We sell radio-controlled models to club racers who fly first-person-view in halls and gardens. We want a 100 mm racing quadcopter in the range, complete except for the battery pack and radio receiver.

1. Volume: 3,000 a year.
2. Size: 100 mm between diagonally opposite motor axes. With the rotors turning it stays within 135 × 135 mm, and stands no more than 55 mm high.
3. Mass: at most 55 g without pack and receiver.
4. Pack: the pilot's own 7.4 V, 500 mAh, 25C, 55 × 18 × 13 mm, 28 g, with a JST RCY connector and a 10 mm strap. The craft stands ready for take-off with it fitted. The receiver weighs 2 g.
5. Thrust: at least 3 times flying weight in bursts of seconds, drawing up to 120 W from the pack.
6. Flight time: at least 4 minutes of racing.
7. Spares: each motor position takes any common motor with four M2 screws on a 9 mm circle. Each motor takes 2-inch propellers for a 1.5 mm shaft, with or without two M2 screws 5 mm apart.
8. Video: live picture from a 600-line camera, at least 100° wide, sent at 5.8 GHz and 25 mW over 100 m.
9. Camera angle: set by the pilot from level to at least 30° up, and it stays where it is set.
10. Knocks: 8 N at the ground under one corner, 25° outward from vertical, and 8 N down on the top, without damage.
11. Service: set up over micro-USB without opening anything. Propellers, landing gear and motors are changed with hand tools and a soldering iron.
12. Making: our shop and suppliers cast, forge, stamp, bend, print, mould, machine and finish metals and plastics, assemble circuit boards, and buy in standard components. We do not work carbon-fibre laminate.

## Design

**What the weight asks of four rotors**

I set a mass budget of 47 g; my estimate for the craft as drawn is about 49 g. With 28 g of pack and 2 g of receiver it flies at 79 g, or 0.775 N. Hovering takes 0.19 N a rotor. Three times the weight takes 0.58 N a rotor, or 0.63 N if the craft reaches the full 55 g. I aim for 0.7 N.

The knocks size the structure. The 8 N at one corner is about ten times flying weight. At 25° it splits into 7.2 N up and 3.4 N outward.

**Where everything can go**

A plus layout would put one rotor in front of the camera. It would also be 100 + 50 = 150 mm long, over the 135 mm limit. A square X puts neighbouring motors 70.7 mm apart. The blade tips run at a radius of 25.15 mm, so the swept square is 121 mm.

The pack does not go on top: at 55 mm long it would cover the whole 50 mm roof and leave no place for the antenna. It hangs under the plate, whose underside is 16 mm up, leaving 3 mm less the strap. Two 11 mm slots take the strap, and the screws above the pack are countersunk flush.

One circuit board with all the electronics would need about 2 × 30 × 26 = 1,560 mm². At 26 mm wide that is 60 mm long, and the plate is 52 mm. So I stack two boards, speed controller below and flight controller above, on four nylon screws with 4 mm spacers.

A cage wide enough to enclose those boards would have its outer face about 15.5 mm from the centre line. Its front legs would then stand 22.3 mm from a rotor axis, inside the blades. I make the cage 20.4 mm wide with open sides, and let the boards stick out through them. The front legs are now 27.2 mm from the axis, which leaves 2 mm to the tips. The USB socket faces out of the left side.

**Plate, legs and cage**

The arms are 5.5 mm wide and 2 mm thick. The landing load acts 58.3 mm from the centre, and the narrow part of the arm starts at about 22.6 mm. The moment is 7.2 × 35.7 + 3.4 × 17 = 315 N mm. The section modulus is 5.5 × 2²/6 = 3.67 mm³, so the stress is 86 MPa. Phenolic laminate breaks near 100 MPa in bending, which leaves little margin. Carbon laminate would be lighter, but we do not work it. The plate is 7075-T6, which yields near 500 MPa, routed from sheet in one set-up with the underside up and anodised black.

Each leg is moulded in PA6-GF30, at 12,000 a year. Its sole lies under the motor pad and the four motor screws clamp it, so it needs no fasteners of its own. The same moulding rises round the arm's end as a guard, 0.9 mm thick, and stops 0.2 mm below the plate's top. Carried on up, 0.4 mm outside the spinning ring, it would shut out every motor wider than 14 mm. The bell therefore goes unguarded, though a wall meets the blades first, as they reach 25 mm. The two struts beside its window are 1.3 mm wide and about 2.5 mm deep at the root. The landing load puts about 60 N mm on them, or 22 MPa.

For the cage, plain 1 mm side sheets would be simplest, but their edges cannot hold M2 screws. So each side is a milled 6061 frame with tapped lugs, and a 1 mm phenolic skin bonded to its inner face. Milling needs no casting die at 3,000 of each hand. The roof is 1 mm phenolic too. Even if it rested only on its screws, 41.2 mm apart, 8 N at the middle gives 82 N mm. Over the 13 mm of width left beside the vents that is about 37 MPa.

**The motor**

A smaller motor with reduction gears would suit a slow propeller. This one needs 35,000 rpm, and a direct motor of 7,500 rpm/V reaches 55,500 rpm unloaded on 7.4 V. I drive the propeller directly from an outrunner with a stator 11 mm across and 3 mm high. At 7,500 rpm/V it gives 1.27 mN m an ampere.

- Steady: (3.1 − 0.3) A × 1.27 = 3.6 mN m, which I rate at 3.5, for about 0.52 N.
- Full throttle: the propeller needs about 4.7 mN m at 35,000 rpm for 0.7 N. That lies between the steady rating and the motor's peak of 7 mN m, so it is for seconds only.

The stator, magnets and bearings are bought. Base and bell are turned and milled 6061. The 14 mm flux ring is turned steel with a 0.65 mm wall, and the air gap is 0.2 mm. The shaft is headed from 420 stainless wire, hardened and ground. It runs in two 1.5 × 4 × 2 bearings, and a shim and E-clip under the lower one take the thrust of 0.7 N.

The propellers have four blades that thin to 0.65 mm, moulded in unfilled PA6, which flows well into thin sections and bends before it breaks. The hub bore is 1.42 mm on the 1.5 mm shaft and grips about 2.4 mm of it. Two empty holes match the M2 threads in the bell, for pilots who prefer screws.

**Camera and wires**

The camera housing is moulded ABS with an M6 × 0.35 thread for a bought 120° lens. One screw each side pulls it against the skins, and friction holds the angle. The screws form their own threads and carry a nylon patch, because liquid threadlocker can crack ABS. The housing meets the frames' roof lugs at 0° and 35°.

Three 1 mm wires run in along each arm, pass between stack post and cage leg, and come up through the lower board. They are soldered from above, as are the two 20 AWG battery leads. Without a fuse, a shorted bridge would go on heating these leads, so the red one feeds a 15 A fuse on the lower board. A short between the leads themselves, about 22 mm long, stays unfused. A six-way harness joins the boards and three wires serve the camera. The antenna's coax has a loop of slack, so the roof lifts off with it plugged in.

**Putting it together and taking it apart**

Motors are built first and screwed to the plate with their legs. The lower board goes on and is soldered, then the upper board. The cage sides are screwed from below, and the camera goes between them. With the roof held aside I plug in camera and antenna, then screw it down. Propellers go on last with about 80 N, while a pin through the leg's sole backs the shaft and spares the bearings.

A propeller is levered off against the bell, and a leg comes off with four screws. A motor also has three wires soldered to the lower board, so to replace them whole, cage and upper board must come off first. I accept that to save connectors.

**Against the brief**

1. Volume: met; moulds serve the legs, propellers and housing, the other metal and laminate pieces are machined or headed, and the boards are assembled by machine.
2. Size: met, 100 mm diagonal, 121 × 121 mm swept, 48.3 mm high at the antenna's tip.
3. Mass: met on the estimate of 49 g, which leaves 6 g for the heavier connector; to be weighed.
4. Pack: room met, with 3 mm below it before the strap. The connector's current rating is missed: it is 3 A. Hover takes about 2.7 A, the steady rating 10.4 A and full throttle 16.3 A, so climbs and bursts overload it. The pack's connector fixes this. Craft and pack need a connector rated for these currents, such as an XT30, which the buyer must allow on the pack. The 15 A fuse is above the steady 10.4 A; whether it lasts through the bursts on a hot board, and blows before the leads overheat, is to be tested.
5. Thrust: 4 × 0.7 / 0.775 = 3.6 times flying weight, at 16.3 A × 7.4 V = 121 W, just over the limit; 3 times the weight takes less. A fresh pack gives up to 8.4 V, and with the square of the voltage that makes about 121 × (8.4/7.4)² = 156 W before it sags. So the flight controller caps the motors' duty at 7.35 V divided by the pack voltage it measures, or 87.5 % on a fresh pack. That holds the draw to about 121 × (7.35/7.4)² = 119 W. Full throttle also draws more than the pack's steady 25 × 0.5 = 12.5 A, so it is for seconds only. To be tested.
6. Flight time: an average of 7.5 A, between hover and the steady rating, empties the pack in 4 minutes, so racing must average less to leave it a reserve. To be tested.
7. Spares: met, propellers by the 1.5 mm shaft and the two threads, motors by the 9 mm pattern. The guard ends below the motor's foot, so it sets no limit to the motor's width.
8. Video: 600 lines and 120° met, and the antenna is made for 5.8 GHz. The transmitter's 25 mW isn't shown; its output must be set and measured on the first boards. Range to be tested.
9. Camera angle: range met, 0 to 35°; holding in flight to be tested.
10. Knocks: by calculation 86 MPa in the arm, 22 MPa in the leg's struts and 37 MPa in the roof, which all three bear: the plate yields near 500 MPa, and conditioned PA6-GF30 and the laminate each break near 100 MPa. To be tested, since the antenna stands as high as the cage and takes part of an upside-down landing.
11. Service: met, with the longer motor change above.
12. Making: met, with no carbon laminate.

Three doubts remain. The speed controller loses about 5.5 W at full throttle, and its fuse about 1 W more. It would overheat in still air, so it relies on short bursts and propeller draught. All four of its processors read a thermistor in the middle of the board, so that they cut the rotors back alike and in time, at a threshold to be found by test; a long burst may end early. The hub's grip must be measured after the nylon has aged. The video transmitter's filter values must be confirmed on the first boards.

Still missing from the model below, and holding up release: a battery connector that bears the currents above.

design.py (build123d, millimetres) builds the pieces and their assembly, and ends with product, the parts list, where each made piece names the folder of its shop programs. Its other words: bodies: what moves as one, the first standing still; joins: how the copies of a body hold; joints: a tree, each at 0 in the pose drawn; holds_by: the pair that keeps a setting, or hand, or load; flexible: thin and springy; stops: copies that meet at the end of a range; cables: drawn only; order: each copy with the way it comes from, and how far; show: about six seconds of the product at work; yearly: how many are made in a year; spec: the ratings, loads, sizes and flows of such a product; drives: what moves each axis; tools: tool points with their payload; balances: it walks, flies, swims or balances; tolerances: datums, sizes and fits that matter, by piece. Part 1 of 2:

FILE: design.py
"""100 mm FPV racing quadcopter. The nose points to -x, the machine's left side to -y."""

import functools
import math

from build123d import *


# ---- Layout
ARM = 50
ARM_ANGLES = (45, 135, 315, 225)  # rotors 1 to 4: rear right, front right, rear left, front left
BLADE_ANGLES = (55, 157, 39, 106)
HANDS = (-1, 1, 1, -1)  # 1 turns anticlockwise, seen from above
DECK, BASE_T = 18, 2  # top of the base plate above the floor, and its thickness
M2, M2_PITCH, M2_CLEAR = 2, 0.4, 2.2
M2_HEAD, M2_SINK = 3.8, 4.4  # ISO 7046 head, flush in its ISO 15065 countersink
SUNK_H = (M2_SINK - M2) / 2
WAFER_D, WAFER_H = 4, 0.5  # flat heads of the motor screws
SHORT_SCREW_L, STACK_SCREW_L, ROOF_SCREW_L, PIVOT_SCREW_L = 5, 14, 3, 6
NUT_AF, NUT_H = 4, 1.6  # ISO 4032
DRIVER_R = 3.4  # kept free round each nut, for its driver
ROUTER_R = 0.8  # least inside corner of the routed plates

# ---- Base plate
ARM_W, PAD_R, PAD_HALF, BODY_HALF, BLEND_R = 5.5, 7, 6.2, 12.3, 4
END_HALF, NOSE_X, NOSE_CORNER_X, TAIL_X = 10.6, -29.8, -26.6, 23.5
MOTOR_PCD, CLIP_HOLE = 9, 4  # standard 9 mm M2 pattern of 11xx motors
STRAP_SLOT, STRAP_Y = (11, 2), 9  # for the pack's 10 mm strap
LIGHT_HOLES = ((0, 9), (-13, 6), (13, 6))  # place and diameter

# ---- Cage. Side views are x, and h above the base plate; u runs down the roof and w square to it.
SLOPE, ROOF_H, ROOF_T = 18, 20.8, 1
CAGE_IN, PLATE_T, FRAME_T = 7.7, 1, 1.5
FRAME_IN = CAGE_IN + PLATE_T
FRONT_LEG, REAR_LEG = (-25.1, -21.9), (17.1, 21)
FOOT_X = (sum(FRONT_LEG) / 2, sum(REAR_LEG) / 2)
SCREW_Y, LUG_IN, FOOT_H = 7.1, 5.3, 3.5
ROOF_SCREW_U, LUG_W, LUG_T, LUG_PLAY = (-20.7, 20.5), 3.6, 2, 0.25
PIVOT = (-22.8, 20.3)
PIVOT_BORE, PIVOT_DEPTH, FRAME_CHAMFER = 5.8, 0.6, 0.3
PINS = ((-23.5, 10.2), (19.4, 7.8))
PIN_L, PIN_W, PIN_PLAY = 3.6, 1.7, 0.1  # 1.7 wide for the smallest cutter
FRAME_GROOVES = (((-2.6, 15.5), (5.8, 19.5), 0.5), ((-21.4, 27.9), (-17.2, 20.6), 0.15),
                 ((-25.6, 14), (-21.4, 14), 0.15), ((16.6, FOOT_H), (21.5, FOOT_H), 0.15),
                 ((16.3, 12.5), (21.5, 13.9), 0.15))  # V-grooves: ends, depth
ROOF_HALF, ROOF_NOSE_HALF, ROOF_ENDS = 9, 7.5, (-25.8, 24)
ROOF_VENTS = (((-3.6, 0.2), (3.4, 4)), ((0.2, -1.6), (3.4, -4)))
VENT_W, TIE_U, TIE_Y, TIE_SLOT = 2, (-15, 12), 6, (2.8, 1.7)
ANTENNA_U, ANTENNA_HOLE = 21.4, 3.2  # the U.FL plug passes through it

# ---- Motor 1103, heights above the base plate
MOTOR_R, FEET_H, FLANGE_TOP, FLANGE_R, FOOT_W = 7, 1.4, 2.1, 6.7, 3.6
TUBE_D, TUBE_TOP, SHOULDER_D, BORE_STEP_D, LEAD_IN = 5, 6, 5.8, 3.5, 0.1
FLANGE_VENT_D, FLANGE_VENT_R = 2.6, 4.6
BEARING = (1.5, 4, 2)  # 681X: bore, outside, width
BEARING_Z = (0, TUBE_TOP - BEARING[2])
SEAT_D = BEARING[1] - 0.01  # N7, a light press
STATOR_R, STATOR_Z, STATOR_H, TEETH = 5.5, 2.8, 3, 9  # the coils stay 0.5 above the motor screws' tips
YOKE_R, SHOE_R, TOOTH_W, SLOT_MOUTH = 3.1, 5.1, 0.9, 0.9
COIL_W, COIL_OVER, COIL_SPAN = 1.9, 0.3, (3.15, 4.95)
LEAD_D, LEAD_X, LEAD_PITCH, LEAD_BEND = 0.4, -4.5, 0.6, 0.5  # the three enamelled lead-outs
RING_Z, RING_TOP, RING_IN = 2.4, 6, 6.35  # the wall carries the magnets' flux without saturating
POLES, MAGNET_T, MAGNET_W, MAGNET_Z, MAGNET_H, GLUE = 12, 0.65, 2.5, 2.5, 3, 0.02
SPIGOT_IN, SPIGOT_PLAY, BELL_CEILING = 5.8, 0.03, 6.4
MAGNET_TOP, POCKET_H, POCKET_PLAY = MAGNET_Z + MAGNET_H, 1.2, 0.05  # a pocket in the bell's spigot for each magnet
SPIGOT_Z = MAGNET_TOP - POCKET_H
RIM_TOP, RIM_CHAMFER, BELL_TOP, BELL_FLAT_R = 6.3, 0.4, 8, 3.9
BELL_VENTS, BELL_VENT_D, BELL_VENT_OUT, PROP_SCREW_R = 6, 4.6, 5.8, 2.5
SCOOP_Z = RIM_TOP + RIM_CHAMFER  # each vent lies in a round scoop that opens to the rim
SHAFT_D, SHAFT_ENDS, SHAFT_LEAD = BEARING[0], (-1.4, 12.8), 0.15
COLLAR_D = 2  # the bell's seat, as large as the smallest reamer
COLLAR_TIGHT, STOP_D = 0.03, 2.7  # the bell is pressed home against the stop under the collar
SHIM_D, SHIM_T, CLIP_D, CLIP_BORE, CLIP_T = 2.2, 0.2, 3, 1.2, 0.3  # E-clip DIN 6799 size 1.2
GROOVE_D, GROOVE_W = 1.25, 0.35  # 0.05 over the standard's 1.2, as deep as a groove is rolled
WIRE_D, WIRE_Z, SLEEVE_SPAN, SLEEVE_WALL = 1, 1, (-12.4, -5.8), 0.35
SPLICE_X, SPLICE_D, SPLICE_SPAN = -8.5, 1.3, (-10.5, -6.6)  # each wire's solder joint, in a sleeve of its own

# ---- Propeller
HUB_H, HUB_PARTING, DRAFT = 5.5, 2.8, 1
HUB_LOBE, HUB_WAIST = (6.1, 1.7), (3.8, 4)  # corners of the four-lobed hub: distance from the axis, and rounding
HUB_BORE, HUB_MOUTH, HUB_LEAD = 1.42, 1.7, (1.9, 2.3)  # a clear mouth, a lead-in, then a press fit on 2.5 of the plain 1.5 shaft
HUB_BORE_BAND = 0.035  # either way, as moulded: the hub still grips when it is damp and warm
# radius; leading edge y, z; trailing edge y, z; thickness; camber
BLADE = ((2.6, 2.2, 4.2, -2.3, 1.6, 2.4, 0), (4.5, 2.1, 3.9, -2.4, 1.7, 1.4, 0.1), (6.5, 2.2, 4, -2.7, 1.8, 0.8, 0.1),
         (9, 2.5, 4.3, -2.9, 1.9, 0.7, 0.2), (13, 3.1, 4.6, -3.4, 2, 0.65, 0.2), (17.5, 3.4, 4.7, -3.8, 1.9, 0.65, 0.2),
         (21.5, 3.3, 4.4, -3.7, 1.7, 0.65, 0.2), (23.8, 2.4, 3.9, -3.2, 1.7, 0.65, 0.1), (25, 0.9, 3.1, -2.7, 1.7, 0.65, 0.1))
FOIL = ((0, 0.3), (0.05, 0.8), (0.12, 0.95), (0.3, 1), (0.75, 1), (0.92, 0.85), (1, 0.3))  # share of the chord from the leading edge, share of the thickness

# ---- Leg, heights above the floor
SOLE_T = 1.3
HEAD_SEAT_D, HEAD_SEAT_H = 4.2, 0.3  # flat seats for the motor screws, which engage one diameter
ANVIL_HOLE = 2.5  # a pin backs the shaft through it while a propeller is pressed on
SOLE_Z = DECK - BASE_T - SOLE_T
GUARD_IN, GUARD_OUT, GUARD_TOP, GUARD_HALF, GUARD_X, GUARD_CORNER = 7.4, 8.3, 17.8, 7, 3.6, 1.5  # it ends below the motor's foot, and so clears a motor of any width
LEG_OUT, LEG_HALF, TOE_HALF, RIB_TOP, RIB_CORNER = 9.2, 5, 1.9, 17, 1.3
LEG_IN, TOE_IN = 5.6, 7.3  # the flat inner face, at the sole and at the floor
WINDOW_HALF, WINDOW_LOW_HALF, WINDOW_Z, LEG_DRAFT = 3.7, 2, (5.4, 15.5), 0.6

# ---- Boards, heights above the base plate
STACK, BOARD, BOARD_T, BOARD_R, SPACER_H, SPACER_AF = (24, 20), (30, 26), 1, 1.5, 4, 4
ESC_Z = SPACER_H
FC_Z = ESC_Z + BOARD_T + SPACER_H
NUT_Z = FC_Z + BOARD_T
POWER_TAB, POWER_PAD, POWER_HOLE = (4, 9), (16.8, 2.2), 1.5  # the battery leads lie on top, with their cores soldered through
FUSE, FUSE_AT = (2.7, 6.1, 2.7), (12.6, 0)  # between the red lead's pad and the bridges
THERMISTOR = (1.6, 0.8, 0.8)  # in the middle of the speed controller
PHASE_X, PHASE_PITCH, PHASE_HOLE = 8.3, 2.8, 0.9  # the twelve motor wires come up through plated holes, and are soldered from above
PHASE_LANES, PHASE_RISE = ((15.1, 0.7), (15.6, 1.6), (16.1, 0.7)), 3.3  # x and h of three wires between stack post and cage leg; radius of the bend up
SH_DEPTH, SH_H, SH_IN, SH_PLUG_L, SH_TIGHT = 4.25, 2.9, 3, 5, 0.02  # JST SH, 1 mm pitch, side entry
SOCKET_X, HARNESS_Y, SIGNAL_D = -BOARD[0] / 2, -2.6, 0.6
CAMERA_SOCKET_AT = (-11.4, 4.6)
USB_X, USB_SHELL = 2, (7.5, 5, 2.45)  # USB micro-B receptacle, mouth 6.9 x 1.85
USB_OVERHANG, USB_LIP, USB_FLARE = 0.7, 0.6, 0.3  # its flared lip stands clear of the board's edge
COAX_AT, COAX_D, COAX_TURN, COAX_TAIL = (7, -6.3), 1.13, 45, (3, 1.8)  # U.FL
COAX_LOOP, COAX_LOOP_R, COAX_LOOP_RISE = (6.2, 1.2, 10.9), 5, 2  # slack, so that the roof lifts off with the antenna plugged in
COAX_RETURN = (((10.5, -2.8, 12.9), (1, 0.45, -0.1)), ((16.6, -0.4, 11.1), (1, 0.2, 0)))  # places and headings

# ---- Camera, along its own axis: z from the pivot toward the back
TILT, TILT_RANGE = 20, (0, 35)
LENS_D, LENS_FRONT, LENS_HEAD, LENS_THREAD, LENS_PITCH, LENS_BACK = 10, -6.4, 2.9, 6, 0.35, 1.6  # the thread leaves 0.5 to focus
HOUSING_ENDS, HOUSING_R, HOUSING_FLANGE, BARREL_R = (-3, 4.6), 6.3, 1.3, 4.5
CHEEK_T, CHEEK_PAD_D, CHEEK_PAD_H, CHEEK_LOW, WEB_W, PILOT_D, PILOT_L = 1.3, 4.4, 0.2, 3, 4.2, 1.6, 5.2
SENSOR, SENSOR_T, SENSOR_CHIP = 10, 0.8, 3.8

# ---- Antenna and battery lead
ANTENNA_LEAN, STEM_L, SLEEVE_D, SLEEVE_L, NECK_L, TIP_D, TIP_L = 37, 2.9, 4.3, 9.4, 1.6, 2.4, 3.6
STEM_ENDS, GROMMET_D, GROMMET_BORE, GROMMET_LIP = (-0.6, 1.6), 3.9, 0.9, 0.3
LEAD_WIRE_D, PLUG_PITCH, PLUG_AT, PLUG_TURN = 1.7, 2.5, (38.8, -5.8, 21.2), -9  # JST RCY
PLUG_REAR, PLUG_FRONT = (8.5, 5.4, 3.2), (8.5, 6.2, 3.6)

BOTTOM = (Align.CENTER, Align.CENTER, Align.MIN)
TOP = (Align.CENTER, Align.CENTER, Align.MAX)


def sin(degrees):
    return math.sin(math.radians(degrees))


def cos(degrees):
    return math.cos(math.radians(degrees))


def tan(degrees):
    return math.tan(math.radians(degrees))


def sloped(u, w):
    """A place under the roof as (x, h)."""
    return (u * cos(SLOPE) + w * sin(SLOPE), ROOF_H - u * sin(SLOPE) + w * cos(SLOPE))


def under_roof(x, w=0):
    """The place at x on the line w above the roof's underside."""
    return (x, ROOF_H - x * tan(SLOPE) + w / cos(SLOPE))


def outline(*corners):
    """A face through corners (x, y) or (x, y, radius)."""
    with BuildSketch(mode=Mode.PRIVATE) as face:
        with BuildLine():
            Polyline(*[c[:2] for c in corners], close=True)
        make_face()
        for x, y, radius in (c for c in corners if len(c) == 3):
            fillet(face.vertices().sort_by_distance((x, y, 0))[0], radius)
    return face.sketch


def symmetric(*corners):
    """The corners of one side, and their mirror images across the x axis."""
    return (*corners, *[(c[0], -c[1], *c[2:]) for c in reversed(corners) if c[1]])


def upright(*corners):
    """The corners of the right side, and their mirror images across the y axis."""
    return (*corners, *[(-c[0], *c[1:]) for c in reversed(corners)])


def turned(*corners):
    """The section (radius, z) of a piece that is revolved about z."""
    with BuildSketch(Plane.XZ) as section:
        add(outline(*corners))
    return section.sketch


# ---------------------------------------------------------------- frame
MOTOR_CENTRES = [(ARM * cos(a), ARM * sin(a)) for a in ARM_ANGLES]
MOTOR_SCREWS = [(x + MOTOR_PCD / 2 * cos(a), y + MOTOR_PCD / 2 * sin(a)) for x, y in MOTOR_CENTRES for a in (0, 90, 180, 270)]
STACK_SCREWS = [(i * STACK[0] / 2, j * STACK[1] / 2) for i in (-1, 1) for j in (-1, 1)]
FOOT_SCREWS = [(x, j * SCREW_Y) for j in (-1, 1) for x in FOOT_X]
ROOF_SCREWS = [(u, j * SCREW_Y) for j in (-1, 1) for u in ROOF_SCREW_U]


def motor_pad():
    """The end of an arm: a disc with two flats."""
    with BuildSketch(mode=Mode.PRIVATE) as pad:
        Circle(PAD_R)
        Rectangle(3 * PAD_R, 2 * PAD_HALF, mode=Mode.INTERSECT)
    return pad.sketch


def make_base_plate():
    tip, edge = ARM * cos(45), ARM_W / 2 / cos(45)
    arm = [(-END_HALF - edge, END_HALF, BLEND_R / 2), (-tip - edge / 2, tip - edge / 2), (-tip + edge / 2, tip + edge / 2), (edge - BODY_HALF, BODY_HALF, BLEND_R)]
    with BuildPart() as plate:
        with BuildSketch() as plan:
            add(outline(*symmetric((NOSE_X, 0, 22), (NOSE_CORNER_X, END_HALF, 3), *arm, *[(-c[0], *c[1:]) for c in reversed(arm)], (TAIL_X, END_HALF, 2))))
            with PolarLocations(ARM, 4, start_angle=45):
                add(motor_pad())
            for angle in ARM_ANGLES:
                for j in (-1, 1):
                    neck = Vector(ARM - math.sqrt(PAD_R**2 - ARM_W**2 / 4), j * ARM_W / 2).rotate(Axis.Z, angle)
                    fillet(plan.vertices().sort_by_distance(neck)[0], BLEND_R)
            with Locations((0, -STRAP_Y), (0, STRAP_Y)):
                SlotOverall(*STRAP_SLOT, mode=Mode.SUBTRACT)
            for x, d in LIGHT_HOLES:
                with Locations((x, 0)):
                    Circle(d / 2, mode=Mode.SUBTRACT)
            with Locations(*MOTOR_CENTRES):
                Circle(CLIP_HOLE / 2, mode=Mode.SUBTRACT)
            with Locations(*MOTOR_SCREWS):
                Circle(M2_CLEAR / 2, mode=Mode.SUBTRACT)
        extrude(amount=BASE_T)
        with Locations(*[Location((x, y, 0), (180, 0, 0)) for x, y in STACK_SCREWS + FOOT_SCREWS]):
            CounterSinkHole(M2_CLEAR / 2, M2_SINK / 2, counter_sink_angle=90)  # flush above the pack
    return plate.part


def lugs(play=0.0, past=0.0):
    """Corners of the two feet and the two roof lugs of a side frame; past runs on beyond the frame's edge."""
    front, rear = ROOF_SCREW_U[0] - LUG_W / 2 - play, ROOF_SCREW_U[0] + LUG_W / 2 + play
    feet = [[(a - play, -past), (b + play, -past), (b + play, FOOT_H + play), (a - play, FOOT_H + play)] for a, b in (FRONT_LEG, REAR_LEG)]
    a, b = REAR_LEG[0] - play, REAR_LEG[1] + play
    return feet + [[sloped(rear, past), sloped(front, past), sloped(front, -LUG_T - play), sloped(rear, -LUG_T - play)],
                   [under_roof(b, past), under_roof(a, past), under_roof(a, -LUG_T - play), under_roof(b, -LUG_T - play)]]


def frame_outline():
    return outline((FRONT_LEG[0], 0), (FRONT_LEG[1], 0), (FRONT_LEG[1], 15.4, 4), (-19.4, 17.9, 4), (*sloped(-17.3, -4.9), 1.5),
                   (*sloped(2.3, -4.9), 2), (*sloped(5.9, -2.1), 2), (*under_roof(REAR_LEG[0], -2.1), 1.1), (REAR_LEG[0], 0),
                   (REAR_LEG[1], 0), under_roof(REAR_LEG[1]), sloped(ROOF_SCREW_U[0] - LUG_W / 2 - 0.2, 0),
                   (-28, 20.1, 4.4), (FRONT_LEG[0], 15.4, 4))


def frame_holes():
    """Mouth, direction and depth of the four M2 holes in the left frame."""
    z = SCREW_Y - FRAME_IN
    return [((x, 0, z), (0, 1, 0), FOOT_H) for x in FOOT_X] + [((*sloped(u, 0), z), (-sin(SLOPE), -cos(SLOPE), 0), LUG_T) for u in ROOF_SCREW_U]


@functools.cache
def make_left_frame():
    with BuildPart() as frame:
        with BuildSketch():
            add(frame_outline())
        extrude(amount=FRAME_T)
        chamfer(frame.edges().group_by(Axis.Z)[-1], FRAME_CHAMFER)
        with BuildSketch():
            for corners in lugs():
                add(outline(*corners))
        extrude(amount=FRAME_IN - LUG_IN, dir=(0, 0, -1))
        with BuildSketch():
            with Locations(*PINS):
                SlotOverall(PIN_L - PIN_PLAY, PIN_W - PIN_PLAY, rotation=90)
        extrude(amount=-PLATE_T)
        with Locations((*PIVOT, FRAME_T)):
            CounterBoreHole(M2_CLEAR / 2, PIVOT_BORE / 2, PIVOT_DEPTH)
        for start, end, depth in FRAME_GROOVES:
            way = Vector(end) - Vector(start)
            with BuildSketch(Plane((*start, FRAME_T), x_dir=(0, 0, 1), z_dir=way)):
                Rectangle(depth * math.sqrt(2), depth * math.sqrt(2), rotation=45)
            extrude(amount=way.length, mode=Mode.SUBTRACT)
        for mouth, way, depth in frame_holes():
            with BuildSketch(Plane(mouth, z_dir=way)):
                Circle(M2 / 2)
            extrude(amount=depth, mode=Mode.SUBTRACT)
    return frame.part


def make_right_frame():
    with BuildPart() as frame:
        add(mirror(make_left_frame(), Plane.XY, mode=Mode.PRIVATE))
    return frame.part


def make_side_plate():
    front_foot, rear_foot, front_lug, rear_lug = lugs(LUG_PLAY)
    nose_lug = lugs(LUG_PLAY, ROOF_T)[2][1]
    r = ROUTER_R
    with BuildPart() as plate:
        with BuildSketch():
            add(outline((-26.3, 0), front_foot[0], (*front_foot[3], r), (*front_foot[2], r), front_foot[1], (-20.3, 0),
                        (-20.3, 13.6, 1.5), (-16.2, 15.2, 2), (*sloped(-13.6, -7), 2), (*sloped(4, -6.1), 2.5), (*sloped(7, -3.4), 2),
                        (*under_roof(17.6, -3.4), 1.5), (17.6, rear_foot[2][1]), (*rear_foot[2], r), rear_foot[1], (23.1, 0),
                        (*under_roof(23.1), 1.2), rear_lug[0], (*rear_lug[3], r), (*rear_lug[2], r), rear_lug[1],
                        front_lug[0], (*front_lug[3], r), (*front_lug[2], r), nose_lug, (*sloped(-26.9, ROOF_T), 2),
                        (-31, 17.6, 2.5), (-26.3, 14.4, 3.5)))
            with Locations(PIVOT):
                Circle(M2_CLEAR / 2, mode=Mode.SUBTRACT)
            with Locations(*PINS):
                SlotOverall(PIN_L, PIN_W, rotation=90, mode=Mode.SUBTRACT)
        extrude(amount=PLATE_T, dir=(0, 0, 1))
    return plate.part


def make_roof():
    front, rear = ROOF_ENDS
    step = ROOF_SCREW_U[0] - LUG_W / 2
    with BuildPart() as roof:
        with BuildSketch():
            add(outline(*symmetric((front + 3.4, 2.6, 2), (front, 4.8, 1), (front, ROOF_NOSE_HALF, 0.8), (step, ROOF_NOSE_HALF, ROUTER_R),
                                   (step, ROOF_HALF, 0.5), (rear - 1.2, ROOF_HALF, 1.5), (rear, 3, 5))))
            with Locations(*ROOF_SCREWS):
                Circle(M2_CLEAR / 2, mode=Mode.SUBTRACT)
            with Locations((ANTENNA_U, 0)):
                Circle(ANTENNA_HOLE / 2, mode=Mode.SUBTRACT)
            with Locations(*[(u, j * TIE_Y) for u in TIE_U for j in (-1, 1)]):
                SlotOverall(*TIE_SLOT, mode=Mode.SUBTRACT)
            for start, end in ROOF_VENTS:
                SlotCenterPoint((Vector(start) + Vector(end)) / 2, end, VENT_W, mode=Mode.SUBTRACT)
        extrude(amount=ROOF_T, dir=(0, 0, 1))
    return roof.part


def leg_window():
    """The window through guard and leg, seen along the arm."""
    return outline(*upright((WINDOW_LOW_HALF, WINDOW_Z[0], 0.6), (WINDOW_HALF, SOLE_Z), (WINDOW_HALF, WINDOW_Z[1], 0.4)))


def guard_inside():
    """Section of the guard's round inner face, from its top down to the underside of the sole."""
    return [(GUARD_IN + (GUARD_TOP - SOLE_Z - SOLE_T) * tan(LEG_DRAFT), GUARD_TOP), (GUARD_IN, SOLE_Z + SOLE_T), (GUARD_IN, SOLE_Z)]


def under_sole():
    """Side view of the room under the sole, up to the leg's inner face."""
    return outline((0, 0), (TOE_IN, 0), (LEG_IN, SOLE_Z), (0, SOLE_Z))


def make_leg():
    lean, high = tan(LEG_DRAFT), GUARD_TOP - SOLE_Z
    with BuildPart() as guard:
        revolve(turned(*guard_inside(), (GUARD_OUT, SOLE_Z), (GUARD_OUT - high * lean, GUARD_TOP)), Axis.Z)
        with BuildSketch(Plane.YZ):
            add(outline(*upright((GUARD_HALF, SOLE_Z), (GUARD_HALF - high * lean, GUARD_TOP, GUARD_CORNER))))
        extrude(amount=LEG_OUT, dir=(1, 0, 0), mode=Mode.INTERSECT)
        split(bisect_by=Plane((GUARD_X, 0, SOLE_Z), z_dir=(1, 0, -lean)))
    with BuildPart() as leg:
        revolve(turned(*guard_inside(), (LEG_IN / 2, SOLE_Z), (LEG_IN / 2, 0), (LEG_OUT - SOLE_Z * lean, 0), (LEG_OUT, SOLE_Z), (LEG_OUT - high * lean, GUARD_TOP)), Axis.Z)
        with BuildSketch(Plane.YZ):
            add(outline(*upright((TOE_HALF, 0, 0.5), (LEG_HALF, SOLE_Z), (LEG_HALF - 0.1, RIB_TOP - RIB_CORNER), (LEG_HALF - RIB_CORNER, RIB_TOP))))
        extrude(amount=LEG_OUT + 1, dir=(1, 0, 0), mode=Mode.INTERSECT)
        with BuildSketch(Plane.XZ):
            add(under_sole())
        extrude(amount=LEG_OUT, both=True, mode=Mode.SUBTRACT)
        add(guard.part)
        with BuildSketch(Plane.YZ):
            add(leg_window())
        extrude(amount=LEG_OUT + 1, dir=(1, 0, 0), mode=Mode.SUBTRACT)
        with BuildSketch(Plane.XY.offset(SOLE_Z)):
            Circle(GUARD_IN)
            Rectangle(GUARD_IN, 2 * GUARD_HALF, align=(Align.MIN, Align.CENTER), mode=Mode.INTERSECT)
            split(bisect_by=Plane.YZ.offset(GUARD_X))
            add(motor_pad())
            Circle(ANVIL_HOLE / 2, mode=Mode.SUBTRACT)
        extrude(amount=SOLE_T)
        with Locations(*[Location((MOTOR_PCD / 2 * cos(a), MOTOR_PCD / 2 * sin(a), SOLE_Z), (180, 0, 0)) for a in ARM_ANGLES]):
            CounterBoreHole(M2_CLEAR / 2, HEAD_SEAT_D / 2, HEAD_SEAT_H, depth=SOLE_T)
    return leg.part


# ---------------------------------------------------------------- motor
def motor_feet():
    """The cross that the motor stands on."""
    with BuildSketch(mode=Mode.PRIVATE) as cross:
        for angle in ARM_ANGLES[:2]:
            Rectangle(2 * MOTOR_R + 2, FOOT_W, rotation=angle)
        fillet([v for v in cross.vertices() if math.hypot(v.X, v.Y) < FOOT_W], FLANGE_VENT_D / 2)
    return cross.sketch


def make_motor_base():
    seat, tube, c = SEAT_D / 2, TUBE_D / 2, LEAD_IN
    with BuildPart() as base:
        revolve(turned((seat, c), (seat + c, 0), (FLANGE_R, 0), (FLANGE_R, FLANGE_TOP), (SHOULDER_D / 2, FLANGE_TOP), (SHOULDER_D / 2, STATOR_Z),
                       (tube, STATOR_Z), (tube, TUBE_TOP - c), (tube - c, TUBE_TOP), (seat + c, TUBE_TOP), (seat, TUBE_TOP - c), (seat, BEARING_Z[1]),
                       (BORE_STEP_D / 2, BEARING_Z[1]), (BORE_STEP_D / 2, BEARING[2]), (seat, BEARING[2])), Axis.Z)
        with BuildSketch():
            Circle(MOTOR_R)
            add(motor_feet(), mode=Mode.SUBTRACT)
        extrude(amount=FEET_H, mode=Mode.SUBTRACT)
        with BuildSketch():  # toward the arm the notch goes right through the flange, for the lead-outs
            add(outline((0, 0), (-MOTOR_R, MOTOR_R), (-MOTOR_R, -MOTOR_R)))
            add(motor_feet(), mode=Mode.SUBTRACT)
        extrude(amount=FLANGE_TOP, mode=Mode.SUBTRACT)
        with BuildSketch():
            with PolarLocations(FLANGE_VENT_R, 3, start_angle=-90, angular_range=270):
                Circle(FLANGE_VENT_D / 2)
            with PolarLocations(MOTOR_PCD / 2, 4, start_angle=45):
                Circle(M2 / 2)
        extrude(amount=FLANGE_TOP, mode=Mode.SUBTRACT)
    return base.part


def make_stator_core():
    with BuildPart() as core:
        with BuildSketch(Plane.XY.offset(STATOR_Z)):
            Circle(STATOR_R)
            Circle(SHOE_R, mode=Mode.SUBTRACT)
            with PolarLocations(SHOE_R, TEETH, start_angle=180 / TEETH):
                Rectangle(2, SLOT_MOUTH, mode=Mode.SUBTRACT)
            with PolarLocations((YOKE_R + SHOE_R) / 2, TEETH):
                Rectangle(SHOE_R - YOKE_R + 0.3, TOOTH_W)
            Circle(YOKE_R)
            Circle(TUBE_D / 2 + GLUE, mode=Mode.SUBTRACT)
        extrude(amount=STATOR_H)
    return core.part


def make_winding():
    middle, low = STATOR_Z + STATOR_H / 2, STATOR_Z - COIL_OVER
    with BuildPart() as winding:
        for k in range(TEETH):
            with BuildSketch(Plane.YZ.rotated((0, 0, 360 / TEETH * k)).offset(COIL_SPAN[0])):
                with Locations((0, middle)):
                    RectangleRounded(COIL_W, STATOR_H + 2 * COIL_OVER, 0.6)
                    Rectangle(TOOTH_W, STATOR_H, mode=Mode.SUBTRACT)
            extrude(amount=COIL_SPAN[1] - COIL_SPAN[0])
        with BuildSketch(Plane.XY.offset(low + 0.05)):  # the links from coil to coil
            Circle(COIL_SPAN[1] - 0.15)
            Circle(COIL_SPAN[1] - 0.8, mode=Mode.SUBTRACT)
        extrude(amount=COIL_OVER - 0.1)
        for j in (-1, 0, 1):  # the three lead-outs
            top = (LEAD_X, j * LEAD_PITCH, low + 0.2)
            fanned = [(SLEEVE_SPAN[1] - LEAD_BEND, j * SPLICE_D, WIRE_Z)] if j else []
            with BuildLine() as lead:
                FilletPolyline(top, (*top[:2], WIRE_Z), *fanned, (SPLICE_X, j * SPLICE_D, WIRE_Z), radius=LEAD_BEND)
            with BuildSketch(Plane(top)):
                Circle(LEAD_D / 2)
            sweep(path=lead.wire())
    return winding.part


def bell_vents():
    """The half-moon vents of the bell."""
    with BuildSketch(mode=Mode.PRIVATE) as vent:
        Circle(BELL_VENT_OUT)
        with Locations((0, BELL_VENT_OUT)):
            Circle(BELL_VENT_D / 2, mode=Mode.INTERSECT)
        for j in (-1, 1):
            fillet(vent.vertices().sort_by_distance((j * BELL_VENT_D / 2, BELL_VENT_OUT - 0.4, 0))[0], ROUTER_R)
    return [vent.face().rotate(Axis.Z, 360 / BELL_VENTS * k) for k in range(BELL_VENTS)]


def make_bell_top():
    bore, spigot, c = COLLAR_D / 2, RING_IN - SPIGOT_PLAY / 2, LEAD_IN
    with BuildPart() as bell:
        revolve(turned((bore, BELL_CEILING + c), (bore + c, BELL_CEILING), (SPIGOT_IN, BELL_CEILING), (SPIGOT_IN, SPIGOT_Z), (spigot - 2 * c, SPIGOT_Z),
                       (spigot, SPIGOT_Z + 2 * c), (spigot, RING_TOP), (MOTOR_R, RING_TOP), (MOTOR_R, RIM_TOP), (MOTOR_R - RIM_CHAMFER, SCOOP_Z),
                       (BELL_FLAT_R, BELL_TOP), (bore, BELL_TOP)), Axis.Z)
        with BuildSketch():
            add(bell_vents())
            with PolarLocations(PROP_SCREW_R, 2):
                Circle(M2 / 2)
        extrude(amount=BELL_TOP, mode=Mode.SUBTRACT)
        with BuildSketch(Plane.XY.offset(SCOOP_Z)):
            with PolarLocations(BELL_VENT_OUT, BELL_VENTS, start_angle=90):
                Circle(BELL_VENT_D / 2)
        extrude(amount=BELL_TOP - SCOOP_Z, mode=Mode.SUBTRACT)
        with BuildSketch(Plane.XY.offset(SPIGOT_Z)):
            with PolarLocations(RING_IN, POLES):
                Rectangle(3 * MAGNET_T, MAGNET_W + POCKET_PLAY)
        extrude(amount=POCKET_H, mode=Mode.SUBTRACT)
    return bell.part


def make_flux_ring():
    with BuildPart() as flux_ring:
        with BuildSketch(Plane.XY.offset(RING_Z)):
            Circle(MOTOR_R)
            Circle(RING_IN, mode=Mode.SUBTRACT)
        extrude(amount=RING_TOP - RING_Z)
        chamfer(flux_ring.edges().group_by(Axis.Z)[-1].sort_by(SortBy.LENGTH)[0], LEAD_IN)
    return flux_ring.part


def make_magnet():
    with BuildPart() as magnet:
        with BuildSketch(Plane.XY.offset(MAGNET_Z)):
            Circle(RING_IN - GLUE)
            Circle(RING_IN - MAGNET_T, mode=Mode.SUBTRACT)
            Rectangle(MOTOR_R, MAGNET_W, align=(Align.MIN, Align.CENTER), mode=Mode.INTERSECT)
        extrude(amount=MAGNET_H)
    return magnet.part


def shaft_section(stock=0.0):
    """The shaft without its groove, from the lower end up, with grinding stock on journal, collar and propeller seat."""
    (low, high), lead = SHAFT_ENDS, SHAFT_LEAD
    r, collar = SHAFT_D / 2 + stock, (COLLAR_D + COLLAR_TIGHT) / 2 + stock
    return [(0, low), (r - lead, low), (r, low + lead), (r, TUBE_TOP), (STOP_D / 2, TUBE_TOP), (STOP_D / 2, BELL_CEILING), (collar, BELL_CEILING),
            (collar, BELL_TOP - 2 * lead), (collar - lead, BELL_TOP - lead), (r, BELL_TOP - lead), (r, high - lead), (r - lead, high), (0, high)]


def make_shaft():
    with BuildPart() as shaft:
        revolve(turned(*shaft_section()), Axis.Z)
        with BuildSketch(Plane.XY.offset(-SHIM_T)):
            Circle(SHAFT_D)
            Circle(GROOVE_D / 2, mode=Mode.SUBTRACT)
        extrude(amount=-GROOVE_W, mode=Mode.SUBTRACT)
    return shaft.part


def ring(bore, outside, height):
    with BuildPart() as part:
        with BuildSketch():
            Circle(outside / 2)
            Circle(bore / 2, mode=Mode.SUBTRACT)
        extrude(amount=height)
    return part.part


def make_outer_ring():
    """With its shields, which lie a little below the faces."""
    with BuildPart() as outer:
        land, shield, width = BEARING[1] / 2 - 0.4, SHIM_D / 2 + 0.03, BEARING[2]
        revolve(turned((BEARING[1] / 2, 0), (BEARING[1] / 2, width), (land, width), (land, width - 0.1), (shield, width - 0.1),
                       (shield, 0.1), (land, 0.1), (land, 0)), Axis.Z)
    return outer.part


def make_inner_ring():
    return ring(BEARING[0], SHIM_D, BEARING[2])


def make_shim():
    return ring(SHAFT_D + 0.05, SHIM_D, SHIM_T)


def make_clip():
    with BuildPart() as clip:
        with BuildSketch():
            Circle(CLIP_D / 2)
            Circle(CLIP_BORE / 2, mode=Mode.SUBTRACT)
            add(outline(*symmetric((0, 0.5), (0.5, 0.5), (CLIP_D / 2, 0.9))), mode=Mode.SUBTRACT)
        extrude(amount=CLIP_T)
    return clip.part


def make_splice_sleeve():
    """As shrunk: z runs from the wire's insulation over the joint and down onto the lead-out."""
    (start, end), wall = SPLICE_SPAN, (SPLICE_D - WIRE_D) / 2
    neck = (SPLICE_X + 0.8, end - 0.5)
    with BuildPart() as sleeve:
        revolve(turned((WIRE_D / 2, start), (SPLICE_D / 2, start), (SPLICE_D / 2, neck[0]), (LEAD_D / 2 + 2 * wall, neck[1]), (LEAD_D / 2 + 2 * wall, end),
                       (LEAD_D / 2, end), (LEAD_D / 2, neck[1]), (WIRE_D / 2, neck[0])), Axis.Z)
    return sleeve.part


def make_wire_sleeve():
    with BuildPart() as sleeve:
        with BuildSketch(Plane.YZ.offset(SLEEVE_SPAN[0])):
            with Locations((0, WIRE_Z)):
                SlotOverall(3 * SPLICE_D + 2 * SLEEVE_WALL, SPLICE_D + 2 * SLEEVE_WALL)
                SlotOverall(3 * SPLICE_D, SPLICE_D, mode=Mode.SUBTRACT)
        extrude(amount=SLEEVE_SPAN[1] - SLEEVE_SPAN[0])
    return sleeve.part


# ---------------------------------------------------------------- propellers
def blade_section(x, y1, z1, y0, z0, thickness, camber):
    half = thickness / 2 * math.hypot(1, (z1 - z0) / (y1 - y0))
    upper, lower = ([(y1 + (y0 - y1) * c, z1 + (z0 - z1) * c + 4 * camber * c * (1 - c) + j * half * t) for c, t in FOIL] for j in (1, -1))
    with BuildSketch(Plane.YZ.offset(x), mode=Mode.PRIVATE) as section:
        with BuildLine():
            Spline(*upper)
            Line(upper[-1], lower[-1])
            Spline(*lower)
            Line(lower[0], upper[0])
        make_face()
    return section.sketch


def hub_outline():
    return outline(*[(r * cos(45 * k), r * sin(45 * k), rounding) for k, (r, rounding) in enumerate((HUB_LOBE, HUB_WAIST) * 4)])


@functools.cache
def make_propeller_ccw():
    with BuildPart() as blade:
        loft([blade_section(*row) for row in BLADE])
    with BuildPart() as propeller:
        for z in (0, HUB_PARTING, HUB_H):
            with BuildSketch(Plane.XY.offset(z)):
                add(hub_outline())
                scale(by=1 - abs(z - HUB_PARTING) * tan(DRAFT) / HUB_WAIST[0])
        loft(ruled=True)
        fillet(propeller.edges().group_by(Axis.Z)[-1], 0.3)
        with PolarLocations(0, 4):
            add(blade.part)
        revolve(turned((0, 0), (HUB_MOUTH / 2, 0), (HUB_MOUTH / 2, HUB_LEAD[0]), (HUB_BORE / 2, HUB_LEAD[1]), (HUB_BORE / 2, HUB_H), (0, HUB_H)),
                Axis.Z, mode=Mode.SUBTRACT)
        with BuildSketch():
            with PolarLocations(PROP_SCREW_R, 2):  # standard T-mount, two M2 holes 5 apart, left empty
                Circle(M2_CLEAR / 2)
        extrude(amount=HUB_H, mode=Mode.SUBTRACT)
    return propeller.part


def make_propeller_cw():
    with BuildPart() as propeller:
        add(mirror(make_propeller_ccw(), Plane.XZ, mode=Mode.PRIVATE))
    return propeller.part


# ---------------------------------------------------------------- boards
def phase_hole(k, n):
    """The place of motor k's wire n on the speed controller, counted from the stack post."""
    i, j = (math.copysign(1, v) for v in MOTOR_CENTRES[k])
    return (i * PHASE_X, j * PHASE_PITCH * (2.5 - n))


def board_corners(tab=False):
    x, y = BOARD[0] / 2, BOARD[1] / 2
    corners = [(-x, y, BOARD_R), (x, y, BOARD_R)]
    return symmetric(*corners, *([(x, POWER_TAB[1] / 2, 1), (x + POWER_TAB[0], POWER_TAB[1] / 2, 1)] if tab else []))


def board(tab):
    with BuildPart() as part:
        with BuildSketch():
            add(outline(*board_corners(tab)))
            with Locations(*STACK_SCREWS):
                Circle(M2_CLEAR / 2, mode=Mode.SUBTRACT)
        extrude(amount=BOARD_T, dir=(0, 0, 1))
    return part.part


def make_speed_controller():
    with BuildPart() as part:
        add(board(tab=True))
        with Locations(*[phase_hole(k, n) for k in range(4) for n in range(3)]):
            Hole(PHASE_HOLE / 2)
        with Locations(*[(POWER_PAD[0], j * POWER_PAD[1]) for j in (-1, 1)]):
            Hole(POWER_HOLE / 2)
    return part.part


def make_flight_controller():
    return board(tab=False)


def make_spacer():
    with BuildPart() as spacer:
        with BuildSketch():
            RegularPolygon(SPACER_AF / 2, 6, major_radius=False, rotation=30)
            Circle(M2_CLEAR / 2, mode=Mode.SUBTRACT)
        extrude(amount=SPACER_H)
    return spacer.part


def make_nut():
    flat, corner, bevel = NUT_AF / 2, 0.6 * NUT_AF, 0.25
    with BuildPart() as nut:
        with BuildSketch():
            RegularPolygon(flat, 6, major_radius=False, rotation=30)
        extrude(amount=NUT_H)
        revolve(turned((M2 / 2, 0), (flat, 0), (corner, bevel), (corner, NUT_H - bevel), (flat, NUT_H), (M2 / 2, NUT_H)), Axis.Z, mode=Mode.INTERSECT)
    return nut.part


def sh_socket(ways):
    """Its mouth is at x = 0 and faces -x."""
    with BuildPart() as socket:
        Box(SH_DEPTH, ways + 2, SH_H, align=(Align.MIN, Align.CENTER, Align.MIN))
        with Locations((0, 0, SH_H / 2)):
            Box(SH_IN, ways + 0.6, 1.9, align=(Align.MIN, Align.CENTER, Align.CENTER), mode=Mode.SUBTRACT)
    return socket.part


def sh_plug(ways):
    with BuildPart() as plug:
        with Locations((0, 0, SH_H / 2)):
            Box(SH_IN, ways + 0.6 + SH_TIGHT, 1.9 + SH_TIGHT, align=(Align.MIN, Align.CENTER, Align.CENTER))
            Box(SH_PLUG_L - SH_IN, ways + 1, 2.6, align=(Align.MAX, Align.CENTER, Align.CENTER))
    return plug.part


def usb_section(inset):
    width, _, height = USB_SHELL
    return outline(*upright((width / 2 - 1 - inset / 2, -inset, 0.3), (width / 2 - inset, -1 - inset / 2, 0.3), (width / 2 - inset, inset - height, 0.6 - inset)))


def make_usb_socket():
    """Its mouth is at y = 0 and faces -y; it hangs under z = 0."""
    depth, wall = USB_SHELL[1], 0.3
    with BuildPart() as socket:
        for inset, length, mode in ((0, depth, Mode.ADD), (wall, depth - 1.5, Mode.SUBTRACT)):
            for y, flare in ((0, USB_FLARE), (USB_LIP, 0), (USB_LIP + length, 0)):
                with BuildSketch(Plane.XZ.offset(-y)):
                    add(usb_section(inset - flare))
            loft(ruled=True, mode=mode)
        with Locations((0, 0.8, -1.5)):
            Box(5, depth - 1.5, 0.6, align=(Align.CENTER, Align.MIN, Align.CENTER))
    return socket.part


def make_coax_socket():
    with BuildPart() as socket:
        Box(2.6, 2.6, 0.35, align=BOTTOM)
        Cylinder(1, 1.25, align=BOTTOM)
    return socket.part


def make_coax_plug():
    with BuildPart() as plug:
        revolve(turned((1, 0.45), (1.3, 0.45), (1.3, 1.4), (1.1, 2.4, 0.2), (0, 2.4), (0, 1.25), (1, 1.25)), Axis.Z)
        with BuildSketch(Plane.YZ):
            with Locations((0, COAX_TAIL[1])):
                RectangleRounded(1.6, 1.1, 0.4)
        extrude(amount=COAX_TAIL[0])
    return plug.part


def make_fuse():
    with BuildPart() as fuse:
        Box(*FUSE, align=BOTTOM)
    return fuse.part


def make_thermistor():
    with BuildPart() as thermistor:
        Box(*THERMISTOR, align=BOTTOM)
    return thermistor.part


def make_battery_plug():
    with BuildPart() as plug:
        Box(*PLUG_REAR, align=(Align.MIN, Align.CENTER, Align.CENTER))
        with Locations((PLUG_REAR[0], 0, 0)):
            Box(*PLUG_FRONT, align=(Align.MIN, Align.CENTER, Align.CENTER))
        with BuildSketch(Plane.YZ.offset(PLUG_REAR[0] + PLUG_FRONT[0])):  # the keyed mouth of a JST RCY, with its two pins
            add(outline(*upright((2, -1.3), (2.6, -0.7), (2.6, 1.3))))
            with GridLocations(PLUG_PITCH, 1, 2, 1):
                Rectangle(0.64, 0.64, mode=Mode.SUBTRACT)
        extrude(amount=7, dir=(-1, 0, 0), mode=Mode.SUBTRACT)
    return plug.part


# ---------------------------------------------------------------- camera and antenna
def cheek_top(z):
    """Height of the housing's cheeks: at either end of the tilt range they meet a lower corner of the roof lug."""
    meets = []
    for tilt, u in zip(TILT_RANGE, (ROOF_SCREW_U[0] + LUG_W / 2, ROOF_SCREW_U[0] - LUG_W / 2)):
        x, h = (a - b for a, b in zip(sloped(u, -LUG_T), PIVOT))
        meets.append((x * cos(tilt) - h * sin(tilt), x * sin(tilt) + h * cos(tilt)))
    (z0, h0), (z1, h1) = meets
    return h0 + (h1 - h0) * (z - z0) / (z1 - z0)


def make_camera_housing():
    """x runs along the pivot, y is up."""
    (front, back), lean = HOUSING_ENDS, tan(DRAFT)
    loss, face = (back - front) * lean, CAGE_IN - CHEEK_PAD_H
    with BuildPart() as housing:
        revolve(turned((0, front), (HOUSING_R, front), (HOUSING_R - 0.05, front + HOUSING_FLANGE), (BARREL_R, front + HOUSING_FLANGE),
                       (BARREL_R - loss, back), (0, back)), Axis.Z)
        with BuildSketch(Plane.XY.offset(front)):
            Rectangle(2 * face - 1, WEB_W)
        extrude(amount=WEB_W / 2 - front + 0.5, taper=DRAFT)
        for side in (-1, 1):
            for z, less in ((front, 0), (back, loss)):
                with BuildSketch(Plane.XY.offset(z)):
                    add(outline(*[(side * x, y) for x, y in ((face - CHEEK_T + less, less - CHEEK_LOW), (face - less, less - CHEEK_LOW),
                                                             (face - less, cheek_top(z)), (face - CHEEK_T + less, cheek_top(z)))]))
            loft()
            with BuildSketch(Plane.YZ.offset(side * CAGE_IN)):
                Circle(CHEEK_PAD_D / 2)
            extrude(amount=-side * CHEEK_T / 2)
            with BuildSketch(Plane.YZ.offset(side * CAGE_IN)):
                Circle(PILOT_D / 2)
            extrude(amount=-side * PILOT_L, mode=Mode.SUBTRACT)
        with BuildSketch(Plane.XY.offset(front)):
            Circle(LENS_THREAD / 2)  # M6 x 0.35 lens mount
        extrude(amount=back - front, mode=Mode.SUBTRACT)
    return housing.part


def make_lens():
    r, neck = LENS_D / 2, LENS_FRONT + LENS_HEAD
    with BuildPart() as lens:
        revolve(turned((0, LENS_FRONT + 0.9), (2.2, LENS_FRONT + 0.9), (2.2, LENS_FRONT + 0.6), (3.2, LENS_FRONT + 0.6), (3.2, LENS_FRONT + 0.3),
                       (3.9, LENS_FRONT + 0.3), (4.1, LENS_FRONT), (r, LENS_FRONT, 0.3), (r, neck), (LENS_THREAD / 2, neck),
                       (LENS_THREAD / 2, LENS_BACK), (0, LENS_BACK)), Axis.Z)
    return lens.part


def make_lens_glass():
    with BuildPart() as glass:
        with BuildSketch(Plane.XZ):
            with BuildLine():
                Polyline((0, LENS_FRONT + 0.2), (0, LENS_FRONT + 0.9), (2.2, LENS_FRONT + 0.9), (2.2, LENS_FRONT + 0.7))
                TangentArc((0, LENS_FRONT + 0.2), (2.2, LENS_FRONT + 0.7), tangent=(1, 0))
            make_face()
        revolve(axis=Axis.Z)
    return glass.part


def make_sensor_board():
    with BuildPart() as sensor:
        with BuildSketch(Plane.XY.offset(HOUSING_ENDS[1])):
            RectangleRounded(SENSOR, SENSOR, 1)
        extrude(amount=SENSOR_T)
        with Locations((0, 0, HOUSING_ENDS[1])):
            Box(SENSOR_CHIP, SENSOR_CHIP, SENSOR_T, align=TOP)
    return sensor.part


def make_antenna():
    """In the roof's frame, about its hole: the stem stands square to the roof, then leans back."""
    lean, r = ANTENNA_LEAN - SLOPE, SLEEVE_D / 2
    with BuildPart() as antenna:
        with BuildSketch(Plane.XY.offset(STEM_ENDS[0])):
            Circle(COAX_D / 2)
        extrude(amount=STEM_ENDS[1] - STEM_ENDS[0])
        with BuildPart(mode=Mode.PRIVATE) as dipole:
            neck = STEM_L + SLEEVE_L
            revolve(turned((0, -0.2), (COAX_D / 2 - 0.02, -0.2), (COAX_D / 2 - 0.02, STEM_L + 0.3), (1.2, STEM_L + 0.3), (1.3, STEM_L), (r, STEM_L, 0.5), (r, neck, 2),
                           (TIP_D / 2, neck + NECK_L, 2), (TIP_D / 2, neck + NECK_L + TIP_L, 0.3), (0, neck + NECK_L + TIP_L)), Axis.Z)
        with Locations(Location((0, 0, STEM_ENDS[1]), (0, lean, 0))):
            add(dipole.part)
    return antenna.part


def make_grommet():
    bore, hole, lip = GROMMET_BORE / 2, ANTENNA_HOLE / 2, GROMMET_D / 2
    with BuildPart() as grommet:
        revolve(turned((bore, -GROMMET_LIP), (lip, -GROMMET_LIP), (lip, 0), (hole, 0), (hole, ROOF_T), (lip, ROOF_T),
                       (lip - 0.2, ROOF_T + GROMMET_LIP), (bore, ROOF_T + GROMMET_LIP)), Axis.Z)
    return grommet.part


# ---------------------------------------------------------------- screws
def screw(length, head_d, head_h):
    """An M2 cross-recess screw; a head_h of 0 is countersunk, and its length includes the head."""
    r, head = M2 / 2, head_d / 2
    crown = [(r, 0), (head, 0), (head, head_h, 0.6 * head_h)] if head_h else [(r, -SUNK_H), (head, head - r - SUNK_H), (head, 0)]
    with BuildPart() as part:
        revolve(turned((0, -length), (r - 0.2, -length), (r, 0.2 - length), *crown, (0, head_h)), Axis.Z)
        for angle in (0, 90):
            with BuildSketch(Plane.XZ.rotated((0, 0, angle))):
                add(outline(*upright((0.3, head_h - 1), (1.05, head_h))))
            extrude(amount=0.25, both=True, mode=Mode.SUBTRACT)
    return part.part


# ---------------------------------------------------------------- places
ON_DECK = Pos(0, 0, DECK)
FLIP = Rot(180, 0, 0)
MOTORS = [Rot(0, 0, a) * Pos(ARM, 0, DECK) for a in ARM_ANGLES]  # x points out along the arm
ROTORS = [Pos(x, y, DECK) * Rot(0, 0, a) for (x, y), a in zip(MOTOR_CENTRES, BLADE_ANGLES)]
ROOF = Pos(0, 0, DECK + ROOF_H) * Rot(0, SLOPE, 0)
PIVOT_AT = (PIVOT[0], 0, DECK + PIVOT[1])
CAMERA = Pos(PIVOT_AT) * Rot(0, TILT + 90, 0) * Rot(0, 0, 90)
PIVOT_SEATS = [CAMERA * Rot(0, 90 * j, 0) * Pos(0, 0, FRAME_IN + FRAME_T - PIVOT_DEPTH) for j in (-1, 1)]
HARNESS_ENDS = [Pos(SOCKET_X, HARNESS_Y, DECK + z + BOARD_T) for z in (ESC_Z, FC_Z)]
CAMERA_SOCKET = Pos(*CAMERA_SOCKET_AT, DECK + NUT_Z + SH_DEPTH) * Rot(0, 0, 90) * Rot(0, 90, 0) * Pos(0, 0, -SH_H / 2)  # top entry
COAX = Pos(*COAX_AT, DECK + NUT_Z)
COAX_PLUG = COAX * Rot(0, 0, COAX_TURN)
ANTENNA = ROOF * Pos(ANTENNA_U, 0, 0)
PLUG = Pos(PLUG_AT) * Rot(0, 0, PLUG_TURN)


def side(y):
    """The place of a side view whose z = 0 lies at y; its z points to the left."""
    return Pos(0, y, DECK) * Rot(90, 0, 0)

if __name__ == "__main__":
    side_plate, leg, spacer, nut = make_side_plate(), make_leg(), make_spacer(), make_nut()
    motor_base, stator_core, winding, sleeve = make_motor_base(), make_stator_core(), make_winding(), make_wire_sleeve()
    bell_top, flux_ring, magnet, shaft = make_bell_top(), make_flux_ring(), make_magnet(), make_shaft()
    outer_ring, inner_ring, shim, clip = make_outer_ring(), make_inner_ring(), make_shim(), make_clip()
    clockwise, anticlockwise = make_propeller_cw(), make_propeller_ccw()
    harness_socket, harness_plug = sh_socket(6), sh_plug(6)
    cage_screw, stack_screw = screw(SHORT_SCREW_L, M2_HEAD, 0), screw(STACK_SCREW_L, M2_HEAD, 0)
    motor_screw, splice_sleeve = screw(SHORT_SCREW_L, WAFER_D, WAFER_H), make_splice_sleeve()
    roof_screw, pivot_screw = screw(ROOF_SCREW_L, 3.5, 1.1), screw(PIVOT_SCREW_L, 3.6, 0.7)
    assembly = Compound(children=[
        Pos(0, 0, DECK - BASE_T) * make_base_plate(),  # Base plate-1
        side(-FRAME_IN) * make_left_frame(),  # Left frame-1
        side(FRAME_IN) * make_right_frame(),  # Right frame-1
        *[side(y) * side_plate for y in (-CAGE_IN, FRAME_IN)],  # Side plate
        ROOF * make_roof(),  # Roof-1
        *[ROOF * Pos(u, y, ROOF_T) * roof_screw for u, y in ROOF_SCREWS],  # Roof screw
        *[Pos(x, y, DECK - BASE_T) * FLIP * cage_screw for x, y in FOOT_SCREWS],  # Cage screw
        *[place * Pos(0, 0, -DECK) * leg for place in MOTORS],  # Leg
        *[Pos(x, y, SOLE_Z + HEAD_SEAT_H) * FLIP * motor_screw for x, y in MOTOR_SCREWS],  # Motor screw
        *[place * motor_base for place in MOTORS],  # Motor base
        *[place * stator_core for place in MOTORS],  # Stator core
        *[place * winding for place in MOTORS],  # Winding
        *[place * Pos(0, j * SPLICE_D, WIRE_Z) * Rot(0, 90, 0) * splice_sleeve for place in MOTORS for j in (-1, 0, 1)],  # Splice sleeve
        *[place * sleeve for place in MOTORS],  # Wire sleeve
        *[place * Pos(0, 0, z) * outer_ring for place in MOTORS for z in BEARING_Z],  # Bearing outer ring
        *[place * Pos(0, 0, z) * inner_ring for place in MOTORS for z in BEARING_Z],  # Bearing inner ring
        *[place * shaft for place in ROTORS],  # Shaft
        *[place * bell_top for place in ROTORS],  # Bell top
        *[place * flux_ring for place in ROTORS],  # Flux ring
        *[place * Rot(0, 0, 360 / POLES * k) * magnet for place in ROTORS for k in range(POLES)],  # Magnet
        *[place * Pos(0, 0, -SHIM_T) * shim for place in ROTORS],  # Shim
        *[place * Pos(0, 0, -SHIM_T - GROOVE_W) * clip for place in MOTORS],  # E-clip
        *[place * Pos(0, 0, BELL_TOP) * clockwise for place, hand in zip(ROTORS, HANDS) if hand < 0],  # Propeller CW
        *[place * Pos(0, 0, BELL_TOP) * anticlockwise for place, hand in zip(ROTORS, HANDS) if hand > 0],  # Propeller CCW
        *[Pos(x, y, DECK - BASE_T) * FLIP * stack_screw for x, y in STACK_SCREWS],  # Stack screw
        *[Pos(x, y, DECK + z) * spacer for z in (0, ESC_Z + BOARD_T) for x, y in STACK_SCREWS],  # Spacer
        *[Pos(x, y, DECK + NUT_Z) * nut for x, y in STACK_SCREWS],  # Stack nut
        Pos(0, 0, DECK + ESC_Z) * make_speed_controller(),  # Speed controller-1
        Pos(0, 0, DECK + FC_Z) * make_flight_controller(),  # Flight controller-1
        Pos(*FUSE_AT, DECK + ESC_Z + BOARD_T) * make_fuse(),  # Fuse-1
        Pos(0, 0, DECK + ESC_Z + BOARD_T) * make_thermistor(),  # Thermistor-1
        *[place * harness_socket for place in HARNESS_ENDS],  # Harness socket
        *[place * harness_plug for place in HARNESS_ENDS],  # Harness plug
        CAMERA_SOCKET * sh_socket(3),  # Camera socket-1
        CAMERA_SOCKET * sh_plug(3),  # Camera plug-1
        Pos(USB_X, -BOARD[1] / 2 - USB_OVERHANG, DECK + FC_Z) * make_usb_socket(),  # USB socket-1
        COAX * make_coax_socket(),  # Coax socket-1
        COAX_PLUG * make_coax_plug(),  # Coax plug-1
        PLUG * make_battery_plug(),  # Battery plug-1
        ANTENNA * make_antenna(),  # Antenna-1
        ANTENNA * make_grommet(),  # Grommet-1
        CAMERA * make_camera_housing(),  # Camera housing-1
        CAMERA * make_lens(),  # Lens-1
        CAMERA * make_lens_glass(),  # Lens glass-1
        CAMERA * make_sensor_board(),  # Sensor board-1
        *[place * pivot_screw for place in PIVOT_SEATS],  # Pivot screw
    ])


# ---------------------------------------------------------------- cables
def via(body, place, point, way):
    """A point of a cable and its direction, given in the frame of place."""
    at = (place * Pos(point)).position
    return [body, list(at), list(((place * Pos(Vector(point) + Vector(way))).position - at).normalized())]


def phase_wire(k, n):
    """From its splice along the arm; between stack post and cage leg, where the middle wire rides on the other two; round the post, and up into its hole."""
    i, j = (math.copysign(1, v) for v in MOTOR_CENTRES[k])
    across, (lane, h), y, low = (1 - n) * i * j, PHASE_LANES[n], abs(phase_hole(k, n)[1]), ESC_Z - PHASE_RISE
    along = ((SPLICE_X, SPLICE_D, WIRE_Z), (SLEEVE_SPAN[0], SPLICE_D, WIRE_Z), (-18, 1.1 * WIRE_D, low), (-25, 1.1 * WIRE_D, h))
    turn, bulge = lane - STACK[0] / 2, 1 - cos(45)
    inboard = [((lane, 12.6, h), (0, -1, 0)), ((lane, y + turn, h), (0, -1, 0)), ((lane - turn * bulge, y + turn * bulge, (h + low) / 2), (-1, -1, (low - h) / 2)),
               ((lane - turn, y, low), (-1, 0, 0)), ((PHASE_X + PHASE_RISE, y, low), (-1, 0, 0)),
               ((PHASE_X + PHASE_RISE * bulge, y, low + PHASE_RISE * bulge), (-1, 0, 1)), ((PHASE_X, y, ESC_Z), (0, 0, 1))]
    return ([via("frame", MOTORS[k], (r, across * pitch, z), (-1, 0, 0)) for r, pitch, z in along]
            + [via("frame", ON_DECK, (i * p[0], j * p[1], p[2]), (i * d[0], j * d[1], d[2])) for p, d in inboard])


def battery_lead(j):
    h = ESC_Z + BOARD_T + LEAD_WIRE_D / 2
    return [via("frame", ON_DECK, (POWER_PAD[0], j * POWER_PAD[1], h), (1, 0, 0)), via("frame", ON_DECK, (POWER_PAD[0] + 2.5, j * POWER_PAD[1] - 0.2, h), (1, -0.2, 0)),
            via("frame", PLUG, (-11, j * PLUG_PITCH / 2, 1.6), (1, 0, -0.15)), via("frame", PLUG, (0, j * PLUG_PITCH / 2, 0), (1, 0, 0))]


def harness_wire(y):
    back, loop = SH_IN - SH_PLUG_L, (FC_Z - ESC_Z) / 2
    return [via("frame", HARNESS_ENDS[0], (back, y, SH_H / 2), (-1, 0, 0)), via("frame", HARNESS_ENDS[0], (back - loop, y, SH_H / 2 + loop), (0, 0, 1)),
            via("frame", HARNESS_ENDS[1], (back, y, SH_H / 2), (1, 0, 0))]


def camera_wire(y):
    """An arch across the cage, which bends as the camera tilts."""
    return [via("frame", CAMERA_SOCKET, (SH_IN - SH_PLUG_L, y, SH_H / 2), (-1, 0, 0)),
            via("frame", ON_DECK, (CAMERA_SOCKET_AT[0] - y, 1, PIVOT[1]), (-0.1, -1, 0)),
            via("camera", CAMERA, (y - 3.2, 1.4, HOUSING_ENDS[1] + SENSOR_T), (0, 0, -1))]


def coax_run():
    """Once round over the flight controller, rising as it goes, then back over itself and up into the grommet."""
    (x, y, h), r = COAX_LOOP, COAX_LOOP_R
    loop = [((x + r * sin(a), y - r * cos(a), h + COAX_LOOP_RISE * a / 360), (cos(a), sin(a), 0)) for a in range(90, 361, 45)]
    return [via("frame", COAX_PLUG, (COAX_TAIL[0], 0, COAX_TAIL[1]), (1, 0, 0)), *[via("frame", ON_DECK, *point) for point in (*loop, *COAX_RETURN)],
            via("frame", ANTENNA, (0, 0, STEM_ENDS[0]), (0, 0, 1))]


# ---------------------------------------------------------------- product
def copies(name, count, k=0):
    """The names of the k-th set of count copies."""
    return [f"{name}-{k * count + n + 1}" for n in range(count)]


def male(length, start=0, pitch=M2_PITCH):
    return [{"male": True, "d": M2, "pitch": pitch, "from": [0, 0, -start], "to": [0, 0, -length]}]


def female(start, end, d=M2, pitch=M2_PITCH):
    return {"male": False, "d": d, "pitch": pitch, "from": list(start), "to": list(end)}


def frame_threads(j):
    return [female((x, h, j * z), (x + depth * way[0], h + depth * way[1], j * z)) for (x, h, z), way, depth in frame_holes()]
